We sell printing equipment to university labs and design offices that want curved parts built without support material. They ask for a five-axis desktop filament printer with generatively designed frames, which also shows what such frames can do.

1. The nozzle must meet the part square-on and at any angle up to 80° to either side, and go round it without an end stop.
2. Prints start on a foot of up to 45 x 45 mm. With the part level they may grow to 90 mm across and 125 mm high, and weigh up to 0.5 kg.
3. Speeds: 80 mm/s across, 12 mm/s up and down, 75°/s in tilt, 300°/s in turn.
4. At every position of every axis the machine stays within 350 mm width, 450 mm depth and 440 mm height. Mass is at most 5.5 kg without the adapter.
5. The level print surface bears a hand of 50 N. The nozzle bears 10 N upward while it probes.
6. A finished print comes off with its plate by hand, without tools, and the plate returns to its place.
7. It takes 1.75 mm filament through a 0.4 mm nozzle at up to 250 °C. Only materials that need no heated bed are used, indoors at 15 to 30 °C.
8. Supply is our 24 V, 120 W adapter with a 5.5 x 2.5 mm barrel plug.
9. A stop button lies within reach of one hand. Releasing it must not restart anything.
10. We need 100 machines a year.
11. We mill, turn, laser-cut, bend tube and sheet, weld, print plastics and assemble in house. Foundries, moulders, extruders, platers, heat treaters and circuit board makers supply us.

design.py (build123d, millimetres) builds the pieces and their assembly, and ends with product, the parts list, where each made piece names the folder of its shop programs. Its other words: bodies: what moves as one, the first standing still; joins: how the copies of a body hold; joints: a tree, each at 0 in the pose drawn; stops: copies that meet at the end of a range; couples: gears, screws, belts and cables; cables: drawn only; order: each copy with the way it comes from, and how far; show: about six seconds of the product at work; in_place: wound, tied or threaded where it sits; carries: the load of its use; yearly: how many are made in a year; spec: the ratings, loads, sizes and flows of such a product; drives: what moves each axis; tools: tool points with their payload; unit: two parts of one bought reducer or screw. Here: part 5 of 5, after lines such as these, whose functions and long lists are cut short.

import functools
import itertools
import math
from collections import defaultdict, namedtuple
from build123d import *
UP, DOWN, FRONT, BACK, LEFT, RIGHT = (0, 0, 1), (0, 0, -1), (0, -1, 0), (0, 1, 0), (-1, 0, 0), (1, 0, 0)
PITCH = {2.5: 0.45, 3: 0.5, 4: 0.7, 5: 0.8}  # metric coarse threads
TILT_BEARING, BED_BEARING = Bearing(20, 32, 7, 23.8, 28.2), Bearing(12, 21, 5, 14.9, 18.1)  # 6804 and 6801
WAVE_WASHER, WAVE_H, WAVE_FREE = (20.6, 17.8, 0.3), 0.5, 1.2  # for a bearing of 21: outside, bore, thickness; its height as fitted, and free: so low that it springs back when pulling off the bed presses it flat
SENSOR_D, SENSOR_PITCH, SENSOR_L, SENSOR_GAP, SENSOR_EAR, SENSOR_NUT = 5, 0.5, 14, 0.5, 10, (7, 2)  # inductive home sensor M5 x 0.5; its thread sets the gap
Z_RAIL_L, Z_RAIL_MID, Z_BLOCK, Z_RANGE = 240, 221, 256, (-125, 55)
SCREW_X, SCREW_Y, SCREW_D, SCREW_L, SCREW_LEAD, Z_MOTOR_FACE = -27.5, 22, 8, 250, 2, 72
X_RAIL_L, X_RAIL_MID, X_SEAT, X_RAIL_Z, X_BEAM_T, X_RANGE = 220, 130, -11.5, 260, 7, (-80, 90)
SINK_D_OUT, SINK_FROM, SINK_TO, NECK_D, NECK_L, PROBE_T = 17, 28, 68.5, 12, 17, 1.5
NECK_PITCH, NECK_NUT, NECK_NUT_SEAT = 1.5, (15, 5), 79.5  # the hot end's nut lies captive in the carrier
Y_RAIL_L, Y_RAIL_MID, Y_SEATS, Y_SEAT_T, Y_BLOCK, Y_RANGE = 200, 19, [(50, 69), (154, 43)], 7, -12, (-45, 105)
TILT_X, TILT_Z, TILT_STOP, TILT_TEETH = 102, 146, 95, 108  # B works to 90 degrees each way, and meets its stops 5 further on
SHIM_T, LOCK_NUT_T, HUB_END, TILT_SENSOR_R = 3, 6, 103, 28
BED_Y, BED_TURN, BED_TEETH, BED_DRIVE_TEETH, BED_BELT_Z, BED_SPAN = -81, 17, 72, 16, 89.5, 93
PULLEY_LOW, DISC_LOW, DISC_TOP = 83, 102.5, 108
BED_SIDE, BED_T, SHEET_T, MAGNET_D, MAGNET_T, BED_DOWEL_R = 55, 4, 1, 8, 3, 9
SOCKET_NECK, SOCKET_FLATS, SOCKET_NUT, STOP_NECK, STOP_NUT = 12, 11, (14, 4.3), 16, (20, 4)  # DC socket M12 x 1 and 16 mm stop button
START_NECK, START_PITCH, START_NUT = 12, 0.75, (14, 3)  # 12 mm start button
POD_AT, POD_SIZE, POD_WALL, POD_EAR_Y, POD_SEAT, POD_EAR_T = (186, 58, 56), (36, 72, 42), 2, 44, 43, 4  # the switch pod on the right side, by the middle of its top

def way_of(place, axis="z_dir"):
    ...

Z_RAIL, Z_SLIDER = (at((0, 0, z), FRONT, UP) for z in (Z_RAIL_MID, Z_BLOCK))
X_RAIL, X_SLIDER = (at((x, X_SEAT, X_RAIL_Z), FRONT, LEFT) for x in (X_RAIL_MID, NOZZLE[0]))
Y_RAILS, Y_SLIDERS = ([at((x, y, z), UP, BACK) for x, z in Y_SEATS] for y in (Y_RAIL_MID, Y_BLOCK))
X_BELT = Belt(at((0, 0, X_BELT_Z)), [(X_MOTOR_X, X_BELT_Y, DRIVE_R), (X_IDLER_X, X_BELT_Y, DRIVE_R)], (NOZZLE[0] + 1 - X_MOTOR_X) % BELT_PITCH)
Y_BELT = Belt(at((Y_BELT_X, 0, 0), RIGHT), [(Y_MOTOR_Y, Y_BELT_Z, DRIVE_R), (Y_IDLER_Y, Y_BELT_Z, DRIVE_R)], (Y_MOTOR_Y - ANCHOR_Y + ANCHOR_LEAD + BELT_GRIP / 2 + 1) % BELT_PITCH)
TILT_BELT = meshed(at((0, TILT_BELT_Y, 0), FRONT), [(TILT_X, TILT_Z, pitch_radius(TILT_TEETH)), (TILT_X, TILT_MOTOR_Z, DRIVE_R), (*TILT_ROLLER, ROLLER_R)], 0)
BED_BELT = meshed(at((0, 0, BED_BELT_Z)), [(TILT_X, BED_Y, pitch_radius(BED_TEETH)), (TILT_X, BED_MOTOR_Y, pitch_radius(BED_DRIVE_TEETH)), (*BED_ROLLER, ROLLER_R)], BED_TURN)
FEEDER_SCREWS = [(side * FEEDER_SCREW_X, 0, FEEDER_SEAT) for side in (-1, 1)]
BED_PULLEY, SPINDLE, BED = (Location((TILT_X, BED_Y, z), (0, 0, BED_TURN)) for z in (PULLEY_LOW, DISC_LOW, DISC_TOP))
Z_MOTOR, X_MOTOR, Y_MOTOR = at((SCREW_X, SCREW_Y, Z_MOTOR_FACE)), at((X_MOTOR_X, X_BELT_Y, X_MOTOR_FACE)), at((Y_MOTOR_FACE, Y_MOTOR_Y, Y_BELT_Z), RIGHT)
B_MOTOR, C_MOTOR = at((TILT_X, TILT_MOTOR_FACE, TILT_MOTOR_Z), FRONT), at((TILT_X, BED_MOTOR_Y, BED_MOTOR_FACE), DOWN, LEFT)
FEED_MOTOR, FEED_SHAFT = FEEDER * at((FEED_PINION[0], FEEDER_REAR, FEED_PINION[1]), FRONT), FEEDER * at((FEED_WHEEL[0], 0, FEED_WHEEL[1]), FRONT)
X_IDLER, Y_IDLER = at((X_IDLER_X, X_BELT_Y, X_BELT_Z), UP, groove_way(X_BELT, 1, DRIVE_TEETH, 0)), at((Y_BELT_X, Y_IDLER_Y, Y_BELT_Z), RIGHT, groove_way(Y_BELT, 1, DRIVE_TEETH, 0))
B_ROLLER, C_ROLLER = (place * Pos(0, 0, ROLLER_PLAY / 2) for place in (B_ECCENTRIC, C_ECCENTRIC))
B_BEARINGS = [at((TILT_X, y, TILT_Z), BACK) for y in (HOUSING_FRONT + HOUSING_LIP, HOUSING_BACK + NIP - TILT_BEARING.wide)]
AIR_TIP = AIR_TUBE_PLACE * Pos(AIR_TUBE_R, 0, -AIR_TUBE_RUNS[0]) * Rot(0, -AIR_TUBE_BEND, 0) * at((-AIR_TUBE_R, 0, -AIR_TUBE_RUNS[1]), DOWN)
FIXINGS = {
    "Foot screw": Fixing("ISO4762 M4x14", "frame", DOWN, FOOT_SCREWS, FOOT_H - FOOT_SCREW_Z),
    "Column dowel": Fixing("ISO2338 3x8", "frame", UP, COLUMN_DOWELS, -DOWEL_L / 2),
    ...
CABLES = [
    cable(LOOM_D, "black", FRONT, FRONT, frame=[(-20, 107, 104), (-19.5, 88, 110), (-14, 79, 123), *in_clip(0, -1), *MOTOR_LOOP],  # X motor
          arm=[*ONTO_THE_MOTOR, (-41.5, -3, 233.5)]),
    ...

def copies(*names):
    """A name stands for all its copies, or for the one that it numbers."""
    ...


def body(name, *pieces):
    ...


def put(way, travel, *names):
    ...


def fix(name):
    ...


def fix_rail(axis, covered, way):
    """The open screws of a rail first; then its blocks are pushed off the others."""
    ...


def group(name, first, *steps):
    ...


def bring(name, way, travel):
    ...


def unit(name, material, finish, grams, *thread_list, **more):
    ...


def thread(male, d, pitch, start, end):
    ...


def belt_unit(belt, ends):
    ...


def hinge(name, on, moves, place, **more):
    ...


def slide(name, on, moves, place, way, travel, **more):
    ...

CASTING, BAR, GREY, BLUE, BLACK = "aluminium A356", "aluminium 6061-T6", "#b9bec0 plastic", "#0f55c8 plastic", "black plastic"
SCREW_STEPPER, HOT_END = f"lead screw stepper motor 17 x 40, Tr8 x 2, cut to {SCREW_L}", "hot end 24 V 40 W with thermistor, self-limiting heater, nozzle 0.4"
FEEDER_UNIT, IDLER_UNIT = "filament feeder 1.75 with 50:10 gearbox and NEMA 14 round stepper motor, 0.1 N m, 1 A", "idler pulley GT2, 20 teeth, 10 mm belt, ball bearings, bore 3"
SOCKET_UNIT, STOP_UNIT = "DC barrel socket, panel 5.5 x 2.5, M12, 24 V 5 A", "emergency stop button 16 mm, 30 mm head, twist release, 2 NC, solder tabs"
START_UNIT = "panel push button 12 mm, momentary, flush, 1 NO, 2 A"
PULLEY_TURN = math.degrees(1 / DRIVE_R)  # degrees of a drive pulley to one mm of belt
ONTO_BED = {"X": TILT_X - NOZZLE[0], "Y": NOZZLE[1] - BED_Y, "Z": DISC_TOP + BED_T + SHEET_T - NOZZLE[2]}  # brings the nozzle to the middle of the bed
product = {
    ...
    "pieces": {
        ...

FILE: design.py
        # the X and Y belts are open, with one end in the clamp and one in the jaw, which their 30 N of tension holds against its screw; they are drawn closed
        "X belt": belt_unit(X_BELT, "open"), "Y belt": belt_unit(Y_BELT, "open"), "B belt": belt_unit(TILT_BELT, "endless"), "C belt": belt_unit(BED_BELT, "endless"),
        "B bearing outer": {"bought": "BEARING 6804"}, "B bearing inner": {"bought": "BEARING 6804"},
        "C bearing outer": {"bought": "BEARING 6801"}, "C bearing inner": {"bought": "BEARING 6801"},
        "Jam nut": {"bought": "ISO4035 M3", "finish": "stainless steel"},
        "Roller washer": unit("large or penny washer ISO7093 M3, 9 x 0.8, zinc steel", "mild steel S235", "zinc steel", 0.35),
        "Hub nut": unit("slotted lock nut KM4, M20 x 1, self-locking", "steel C45", "steel", 19, thread(False, TILT_BEARING.bore, 1, (0, 0, 0), (0, 0, LOCK_NUT_T))),
        "Spindle washer": unit("thick washer DIN 7349 M5, 15 x 2, 200 HV, zinc steel", "steel C45", "zinc steel", 2.4),
        "Wave washer": unit(f"wave spring washer for 21 mm bearings, 20.6 x 17.8 x 0.3, free height {WAVE_FREE}, 25 N at {WAVE_H}", "spring steel", "blackened steel", 0.2, flexible=True),
        "Heat sink": unit(HOT_END, "aluminium 6061", "#6a1b78 paint", 16, thread(True, NECK_D, NECK_PITCH, (0, 0, SINK_TO), (0, 0, SINK_TO + NECK_L))),
        "Heater": unit(HOT_END, "silicone", "#2b2b2d rubber", 12), "Nozzle collar": unit(HOT_END, "silicone", "#e8391c rubber", 1), "Nozzle": unit(HOT_END, "brass", "brass", 6),
        "Hot end nut": unit("mounting nut of the hot end, M12 x 1.5, 15 across flats", "aluminium 6061", "aluminium", 1.1, thread(False, NECK_D, NECK_PITCH, (0, 0, 0), (0, 0, -NECK_NUT[1]))),
        "Probe ring": unit("piezo ceramic force sensor ring 17 x 12 x 1.5, passive, two leads", "stainless steel 304", "steel", 1.5),
        "Filament liner": unit("PTFE tube 4 x 2", "PTFE", "white plastic", 1),
        "Fan": unit("fan 20 x 20 x 10, 24 V 1 W", "PBT-GF30", BLACK, 5),
        "Feeder housing": unit(FEEDER_UNIT, "aluminium 6061", "#4f7479 paint", 32, *[thread(False, 3, PITCH[3], (x, 0, 0), (x, 0, 7)) for x, _, _ in FEEDER_SCREWS]),
        "Feeder fittings": unit(FEEDER_UNIT, "stainless steel 303", "steel", 8), "Feeder motor": unit(FEEDER_UNIT, "laminated steel", "#3a3d40 paint", 72),
        "Feeder pinion": unit(FEEDER_UNIT, "steel C45", "steel", 1), "Feeder wheel": unit(FEEDER_UNIT, "steel C45", "steel", 16),
        "Home sensor": unit("inductive proximity sensor M5 x 0.5, 14 long, 1.5 mm on all metals, 24 V, NPN", "stainless steel 303", "steel", 3, thread(True, SENSOR_D, SENSOR_PITCH, (0, 0, 0), (0, 0, -SENSOR_L))),
        "Sensor nut": unit("thin nut M5 x 0.5, 7 across flats", "brass", "nickel", 0.4, thread(False, SENSOR_D, SENSOR_PITCH, (0, 0, 0), (0, 0, -SENSOR_NUT[1]))),
        "Loom clip": unit("nylon P-clip 7 mm, 10 wide, M4, black", "PA6", BLACK, 0.7, flexible=True),
        "Lead clip": unit("nylon P-clip 3 mm, 6 wide, M3, black", "PA6", BLACK, 0.2, flexible=True),
        "Controller": unit("motion controller board 24 V, six 2 A stepper drivers with heat sinks, heater and three fan outputs, CAN", "FR4", "#1d3f8f plastic", 95),
        "Closed-loop driver": unit("closed-loop stepper driver board 24 V 2.5 A with heat sink, CAN", "FR4", "#1d3f8f plastic", 17),
        "Computer": unit("single-board computer 85 x 56, 5 V 2 A", "FR4", "#16301f plastic", 46),
        "Air pump": unit("diaphragm air pump 24 V 3 W, 24 x 52", "ABS", BLACK, 55),
        "DC socket": unit(SOCKET_UNIT, "PA6-GF30", BLACK, 2, thread(True, SOCKET_NECK, 1, (0, 0, 0), (0, 0, -14))), "DC socket contacts": unit(SOCKET_UNIT, "brass", "nickel", 0.55),
        "DC socket nut": unit(SOCKET_UNIT, "brass", "nickel", 2.1, thread(False, SOCKET_NECK, 1, (0, 0, -POD_WALL), (0, 0, -POD_WALL - SOCKET_NUT[1]))),
        "Stop button": unit(STOP_UNIT, "PA6", "#c0281e plastic", 11, thread(True, STOP_NECK, 1, (0, 0, 0), (0, 0, -9.5))),
        "Stop button nut": unit(STOP_UNIT, "PA6", GREY, 1.5, thread(False, STOP_NECK, 1, (0, 0, 0), (0, 0, -STOP_NUT[1]))), "Stop contacts": unit(STOP_UNIT, "PA6", GREY, 5),
        "Start button": unit(START_UNIT, "brass", "nickel", 6, thread(True, START_NECK, START_PITCH, (0, 0, 0), (0, 0, -12))),
        "Start button nut": unit(START_UNIT, "brass", "nickel", 1.1, thread(False, START_NECK, START_PITCH, (0, 0, 0), (0, 0, -START_NUT[1]))),
        "Case fan": unit("fan 40 x 40 x 10, 24 V 1.5 W, 10 m3/h", "PBT-GF30", BLACK, 17),
        # every screw in metal is set with medium thread-locker, which is no piece
        **{name: {"bought": fixing.standard, "finish": {"INSERT": "brass", "MAGNET": "nickel"}.get(fixing.standard.split()[0], "stainless steel")} for name, fixing in FIXINGS.items()}},
    "bodies": {
        "frame": copies("Base frame"),
        "Z rotor": body("Z rotor", "Lead screw"),
        "arm": body("arm", "Arm", "Z block", "Z wipers", "Lead nut", "X rail", "X motor", "X motor cap", "X idler sleeve", "X belt", "Home sensor-1", "Sensor nut-1", "Loom clip-3"),
        "X rotor": body("X rotor", "X shaft", "X pulley"),
        "X idler": body("X idler", "X idler"),
        "head": body("head", "X block", "X wipers", "Head carrier", "Head cover", "Heat sink", "Heater", "Nozzle collar", "Nozzle", "Hot end nut", "Probe ring", "Filament liner", "Air tube", "Air tip", "Fan",
                     "Feeder housing", "Feeder fittings", "Feeder motor", "Tool board", "Belt jaw-1", "Jam nut-1", "Loom clip-4"),
        "feed rotor": body("feed rotor", "Feeder pinion"),
        "feed wheel": body("feed wheel", "Feeder wheel"),
        "Y rotor": body("Y rotor", "Y shaft", "Y pulley"),
        "Y idler": body("Y idler", "Y idler"),
        "carriage": body("carriage", "Y carriage", "Y block", "Y wipers", "Belt anchor", "B bearing outer", "Tilt spacer", "Bearing retainer", "B motor", "B brake", "B encoder", "Eccentric-1", "Roller washer", "B belt",
                         "Home sensor-4", "Sensor nut-4", "Anchor jaw", "Jam nut-2", "Loom clip-6"),
        "B rotor": body("B rotor", "B shaft", "B pulley"),
        "B roller": body("B roller", "Roller-1"),
        "cradle": body("cradle", "Cradle", "Tilt hub", "Tilt pulley", "Tilt flag", "Hub liner", "Hub cap", "B bearing inner", "Hub sleeve", "Hub washer", "Hub nut", "Bed post", "C bearing outer", "Bed spacer", "C motor", "C encoder",
                       "Wave washer", "Eccentric-2", "C belt", "Sensor cover", "Home sensor-5", "Sensor nut-5", "Lead clip"),
        "C rotor": body("C rotor", "C shaft", "C pulley"),
        "C roller": body("C roller", "Roller-2"),
        "bed": body("bed", "Bed spindle", "Bed pulley", "Bed plate", "Print sheet", "C bearing inner", "Spindle sleeve", "Spindle washer")},
    "joins": [
        *[[copy, *copies(host), how] for name, host, how in (
            ("Column dowel", "Base frame", "press"), ("Hub dowel", "Tilt hub", "press"), ("Bed dowel", "Bed spindle", "press"), ("Home pin", "Bed pulley", "glue"), ("Head pin", "Head carrier", "glue"),
            ("Chassis insert", "Case chassis", "press"), ("Case insert", "Case cover", "press"), ("Carrier insert", "Head carrier", "press"), ("Bed pulley insert", "Bed pulley", "press"),
            ("X jaw insert", "Belt jaw-1", "press"), ("Y jaw insert", "Anchor jaw", "press"), ("Head clip insert", "Head carrier", "press"), ("Case clip insert", "Case chassis", "press"),
            ("Spindle magnet", "Bed spindle", "glue"), ("Bed magnet", "Bed plate", "glue"), ("Print sheet", "Bed plate", "glue"), ("Air tube", "Head carrier", "clamp"), ("Air tip", "Air tube", "solder"), ("Air pump", "Board tray", "snap"),
            ("Hub liner", "Tilt hub", "snap"), ("X motor cap", "X motor", "glue"), ("Z motor cap", "Z motor", "glue"), ("Stop pin", "Y carriage", "press"))
          for copy in copies(name)],
        *[[a, b, "magnet"] for a, b in zip(copies("Bed magnet"), copies("Spindle magnet"))]],
    "joints": [
        slide("Z", "frame", "arm", Z_SLIDER, UP, Z_RANGE, after={"Y": Y_RANGE[1]}), hinge("Z rotor", "frame", "Z rotor", Z_MOTOR),
        slide("X", "arm", "head", X_SLIDER, RIGHT, X_RANGE), hinge("X rotor", "arm", "X rotor", X_MOTOR), hinge("X idler", "arm", "X idler", X_IDLER),
        hinge("feed", "head", "feed wheel", FEED_SHAFT), hinge("feed rotor", "head", "feed rotor", FEED_MOTOR),
        slide("Y", "frame", "carriage", Y_SLIDERS[0], BACK, Y_RANGE), hinge("Y rotor", "frame", "Y rotor", Y_MOTOR), hinge("Y idler", "frame", "Y idler", Y_IDLER),
        hinge("B", "carriage", "cradle", B_BEARINGS[0], range=(-TILT_STOP, TILT_STOP)), hinge("B rotor", "carriage", "B rotor", B_MOTOR), hinge("B roller", "carriage", "B roller", B_ROLLER),
        hinge("C", "cradle", "bed", SPINDLE), hinge("C rotor", "cradle", "C rotor", C_MOTOR), hinge("C roller", "cradle", "C roller", C_ROLLER)],
    "stops": [{"joint": "B", "at": side * TILT_STOP, "between": ["Tilt flag-1", "Stop pin-1"]} for side in (-1, 1)],
    "couples": [
        {"follows": "Z rotor", "drive": "Z", "ratio": -360 / SCREW_LEAD, "between": ["Lead screw-1", "Lead nut-1"], "unit": True},
        {"follows": "feed rotor", "drive": "feed", "ratio": -5, "between": ["Feeder pinion-1", "Feeder wheel-1"], "unit": True},
        {"follows": "X rotor", "drive": "X", "ratio": PULLEY_TURN, "between": ["X pulley-1", "Head carrier-1"], "belt": "X belt-1"},
        {"follows": "X idler", "drive": "X rotor", "between": ["X idler-1", "X pulley-1"], "belt": "X belt-1"},
        {"follows": "Y rotor", "drive": "Y", "ratio": -PULLEY_TURN, "between": ["Y pulley-1", "Belt anchor-1"], "belt": "Y belt-1"},
        {"follows": "Y idler", "drive": "Y rotor", "between": ["Y idler-1", "Y pulley-1"], "belt": "Y belt-1"},
        {"follows": "B rotor", "drive": "B", "between": ["B pulley-1", "Tilt pulley-1"], "belt": "B belt-1"},
        {"follows": "B roller", "drive": "B rotor", "between": ["Roller-1", "B pulley-1"], "belt": "B belt-1", "crossed": True},
        {"follows": "C rotor", "drive": "C", "between": ["C pulley-1", "Bed pulley-1"], "belt": "C belt-1"},
        {"follows": "C roller", "drive": "C rotor", "between": ["Roller-2", "C pulley-1"], "belt": "C belt-1", "crossed": True}],
    "drives": [
        {"joint": "Z", "by": ["Z motor-1", "Lead screw-1"], "rated": 120, "peak": 200, "speed": 15, "brake": False},
        {"joint": "X", "by": ["X motor-1", "X shaft-1"], "rated": 30, "peak": 40, "speed": 150, "brake": False},
        {"joint": "Y", "by": ["Y motor-1", "Y shaft-1"], "rated": 30, "peak": 40, "speed": 100, "brake": False},
        {"joint": "B", "by": ["B motor-1", "B shaft-1"], "rated": 1.6, "peak": 2.2, "speed": 90, "brake": True},
        {"joint": "C", "by": ["C motor-1", "C shaft-1"], "rated": 0.4, "peak": 0.5, "speed": 360, "brake": False},
        {"joint": "feed", "by": ["Feeder motor-1", "Feeder pinion-1"], "rated": 0.3, "peak": 0.45, "speed": 360, "brake": False}],
    "carries": [{"on": ["Print sheet-1"], "newtons": 5}],
    "tools": [{"on": "Print sheet-1", "at": (TILT_X, BED_Y, DISC_TOP + BED_T + SHEET_T), "payload_kg": 0.5}],
    # Rails. An outside adapter gives 24 V, 5 A at the DC socket on the pod; the power board fuses it with 5 A.
    # 5 V, 2 A: converter on the power board -> computer, which feeds the controller's logic and the thermistor by USB.
    # Drive rail, 24 V, 3.75 A at most: two relays in series (6 A each) and a soft start (3 A into 800 uF) on the power board -> controller's terminal -> both closed-loop drivers and the case fan (0.06 A).
    # The start button pulls the relays in, and they hold themselves through the stop button's first contact; releasing the stop starts nothing.
    # Its second contact goes to the controller's input 6, which ends the job and asks for homing.
    # X, Y motors (1.7 A a phase) and Z motor: controller's drivers 1 to 3, by their own leads. Z's driver is set to 0.7 A, so that the screw stalls at its peak force and spares the table.
    # Feeder motor (1 A): controller's driver 4; heater (1.7 A), head fan and thermistor: its outputs and inputs; all by the head loom and the tool board.
    # Probe: the piezo ring needs no supply; its comparator on the tool board runs on 5 V made there from the loom's 24 V, and pulls the controller's probe input low.
    # B motor (1.7 A) and B encoder: closed-loop driver 1. C motor (0.8 A) and C encoder: closed-loop driver 2, through the hollow hub. Both drivers hang on the CAN lead.
    # Home sensors X, Y, Z, B, C (24 V, 10 mA): controller's inputs 1 to 5. Air pump (0.13 A) and B brake (0.25 A, with a diode across its coil): controller's fan outputs 2 and 3.
    # The controller opens the brake only while B is to move; without the drive rail it is closed.
    "cables": CABLES,
    "order": [
        {"put": copies("Base frame")}, put(DOWN, 20, "Foot"), fix("Foot screw"),
        put(DOWN, 300, "Z motor", "Lead screw", "Lead nut"), fix("Z motor screw"), put(DOWN, 10, "Z motor cap"),
        fix("Column dowel"), put(UP, 20, "Column"), fix("Column screw"),
        put(FRONT, 30, "Z rail", "Z block", "Z wipers"), *fix_rail("Z", (4, 5), DOWN), put(RIGHT, 20, "Home sensor-3"), put(RIGHT, 10, "Sensor nut-3"),
        put(UP, 30, "Y rail-1", "Y block-1", "Y wipers-1"), put(UP, 30, "Y rail-2", "Y block-2", "Y wipers-2"), *fix_rail("Y", (3, 9), BACK), put(UP, 20, "Home sensor-2"), put(DOWN, 10, "Sensor nut-2"),
        put(LEFT, 40, "Y motor", "Y shaft"), fix("Y motor screw"), put(RIGHT, 30, "Y pulley"), fix("Y set screw"),
        put(UP, 25, "Y idler", "Y idler sleeve"), fix("Y idler screw"),
        group("tray", "Board tray", put(UP, 30, "Air pump")), bring("tray", DOWN, 50), fix("Tray screw"), put(DOWN, 20, "Computer", "Power board"), fix("Tray board screw"),
        group("Y jaw", "Anchor jaw", fix("Y jaw insert")), group("anchor", "Belt anchor", bring("Y jaw", FRONT, 20), fix("Y draw screw"), put(FRONT, 10, "Jam nut-2")),
        group("hub", "Tilt hub", fix("Hub dowel"), put(BACK, 55, "Tilt pulley"), fix("Tilt pulley screw"), put(BACK, 50, "Tilt flag"), fix("Flag screw")),
        group("post", "Bed post", put(DOWN, 30, "Wave washer"), put(DOWN, 30, "C bearing outer-1", "C bearing inner-1"), put(DOWN, 25, "Bed spacer"), put(DOWN, 25, "Spindle sleeve"), put(DOWN, 15, "C bearing outer-2", "C bearing inner-2")),
        group("bed pulley", "Bed pulley", fix("Bed pulley insert"), fix("Home pin")),
        group("spindle", "Bed spindle", fix("Bed dowel"), fix("Spindle magnet"), bring("bed pulley", DOWN, 35), fix("Bed pulley screw")),
        group("cradle", "Cradle",
              bring("post", UP, 20), fix("Post screw"), put(DOWN, 20, "Home sensor-5"), put(DOWN, 10, "Sensor nut-5"),
              bring("spindle", UP, 35), put(DOWN, 15, "Spindle washer"), fix("Spindle screw"), put(DOWN, 10, "Sensor cover"), fix("Sensor cover screw"),
              fix("Lead clip screw"), put(RIGHT, 10, "Lead clip"), fix("Lead clip nut")),
        {"group": "C drive", "steps": [{"put": copies("C motor", "C encoder", "C shaft")}, put(DOWN, 30, "C pulley"), fix("C set screw")]},
        group("table", "Y carriage",
              put(BACK, 35, "B bearing outer-1", "B bearing inner-1"), put(BACK, 25, "Tilt spacer"), put(BACK, 25, "Hub sleeve"), put(BACK, 15, "B bearing outer-2", "B bearing inner-2"), put(BACK, 10, "Bearing retainer"), fix("Retainer screw"),
              fix("Stop pin"), put(FRONT, 20, "Home sensor-4"), put(BACK, 30, "Sensor nut-4"), put(BACK, 40, "B motor", "B brake", "B encoder", "B shaft"), fix("B motor screw"), put(FRONT, 30, "B pulley"), fix("B set screw"),
              put(BACK, 10, "Loom clip-6"), fix("Carriage clip screw"), bring("anchor", FRONT, 15), fix("Anchor screw"),
              bring("hub", FRONT, 45), put(BACK, 20, "Hub washer"), put(BACK, 15, "Hub nut"), {"put": copies("B belt"), "in_place": "wound"},
              put(FRONT, 25, "Eccentric-1"), put(FRONT, 15, "Roller-1"), put(FRONT, 10, "Roller washer"), fix("B roller screw"),
              bring("cradle", FRONT, 15), fix("Hub screw"), put(FRONT, 15, "Hub cap"), fix("Hub cap screw"),
              bring("C drive", UP, 70), fix("C motor screw"), {"put": copies("C belt"), "in_place": "wound"}, put(UP, 30, "Roller-2"), put(UP, 30, "Eccentric-2"), fix("C roller screw"), put(BACK, 60, "Hub liner")),
        bring("table", UP, 60), fix("Carriage screw"), fix("Right block screw"), {"put": copies("Y belt"), "in_place": "wound"},
        group("arm", "Arm",
              put(FRONT, 30, "X rail", "X block", "X wipers"), *fix_rail("X", (4,), RIGHT), put(UP, 20, "Home sensor-1"), put(UP, 10, "Sensor nut-1"),
              put(DOWN, 40, "X motor", "X shaft"), fix("X motor screw"), put(DOWN, 10, "X motor cap"), put(DOWN, 10, "Loom clip-3"), fix("Arm clip screw"),
              put(UP, 30, "X pulley"), fix("X set screw"), put(FRONT, 25, "X idler", "X idler sleeve"), fix("X idler screw")),
        bring("arm", UP, 130), fix("Arm screw"), {"put": copies("Lead nut screw"), "path": [[0, 0, -16], [-40, -40, 0]]},
        group("X jaw", "Belt jaw-1", fix("X jaw insert")),
        group("carrier", "Head carrier", fix("Carrier insert"), fix("Head clip insert"), fix("Head pin"), fix("Push nut"), put(UP, 15, "Hot end nut"), bring("X jaw", UP, 20), fix("X draw screw"), put(RIGHT, 25, "Jam nut-1"),
              {"put": copies("Tool board"), "path": [[0, 4, 0], [0, 0, 40]]}, fix("Tool board screw"), put(UP, 10, "Loom clip-4"), fix("Head clip screw")),
        bring("carrier", FRONT, 70), fix("Push screw"), fix("Carrier screw"), {"put": copies("X belt"), "in_place": "wound"},
        {"group": "hot end", "steps": [{"put": copies("Heat sink", "Heater", "Nozzle collar", "Nozzle")}, put(UP, 15, "Probe ring")]}, bring("hot end", DOWN, 25), put(UP, 45, "Filament liner"),
        put(UP, 20, "Feeder housing", "Feeder fittings", "Feeder motor", "Feeder pinion", "Feeder wheel"), fix("Feeder screw"),
        group("head cover", "Head cover", put(BACK, 30, "Fan"), fix("Fan screw")), bring("head cover", FRONT, 40), fix("Head cover screw"),
        group("air tube", "Air tube", put(way_of(AIR_TIP), 10, "Air tip")), bring("air tube", DOWN, 46), fix("Tube clamp screw"), fix("Tube clamp nut"),
        put(RIGHT, 10, "Loom clip-1"), put(RIGHT, 10, "Loom clip-2"), fix("Column clip screw"),
        group("chassis", "Case chassis", fix("Chassis insert"), fix("Case clip insert"), put(RIGHT, 10, "Loom clip-5"), fix("Case clip screw")),
        bring("chassis", LEFT, 30), fix("Chassis screw"), put(LEFT, 25, "Controller"), fix("Controller screw"),
        group("drivers", "Driver plate", put(LEFT, 15, "Closed-loop driver"), fix("Driver screw")), bring("drivers", LEFT, 20), fix("Driver plate screw"),
        group("case cover", "Case cover", fix("Case insert"), put(FRONT, 15, "Case fan"), fix("Case fan screw"), fix("Case fan nut")),
        bring("case cover", LEFT, 50), fix("Case front screw"), fix("Case rear screw"),
        group("pod", "Switch pod", put(UP, 20, "Stop button"), put(DOWN, 40, "Stop button nut"), put(DOWN, 35, "Stop contacts"), put(UP, 30, "Start button"), put(DOWN, 40, "Start button nut"),
              put(BACK, 25, "DC socket", "DC socket contacts"), {"put": copies("DC socket nut"), "path": [[0, -17, 0], [0, 0, -25]]}),
        bring("pod", UP, 50), fix("Pod screw"),
        group("bed", "Bed plate", fix("Bed magnet"), put(UP, 10, "Print sheet")), bring("bed", UP, 15)],
    "show": [
        {"move": {**ONTO_BED, "Z": ONTO_BED["Z"] + 0.3, "X": ONTO_BED["X"] + 15}, "seconds": 1.4},
        {"move": {"C": 360, "Z": ONTO_BED["Z"] + 12, "feed": 360}, "seconds": 1.4, "steady": True},
        {"move": {"B": 45, "X": ONTO_BED["X"] - 12, "Z": ONTO_BED["Z"] + 38, "C": 540, "feed": 540}, "seconds": 1.1},
        {"move": {"B": -60, "X": ONTO_BED["X"] + 14, "Z": ONTO_BED["Z"] + 48, "C": 720, "feed": 900}, "seconds": 1.3},
        {"move": {"B": 0, "X": 0, "Y": 0, "Z": 0}, "seconds": 1.2}],
    "spec": {"grams": 4700, "volts": 24, "watts": 120, "hot": {"Nozzle-1": 250, "Heater-1": 250, "Heat sink-1": 45},
             "loads": [{"on": "Bed plate-1", "newtons": 50, "way": DOWN}, {"on": "Nozzle-1", "newtons": 10, "way": UP}]}}  # a hand on the bed; the nozzle as it probes
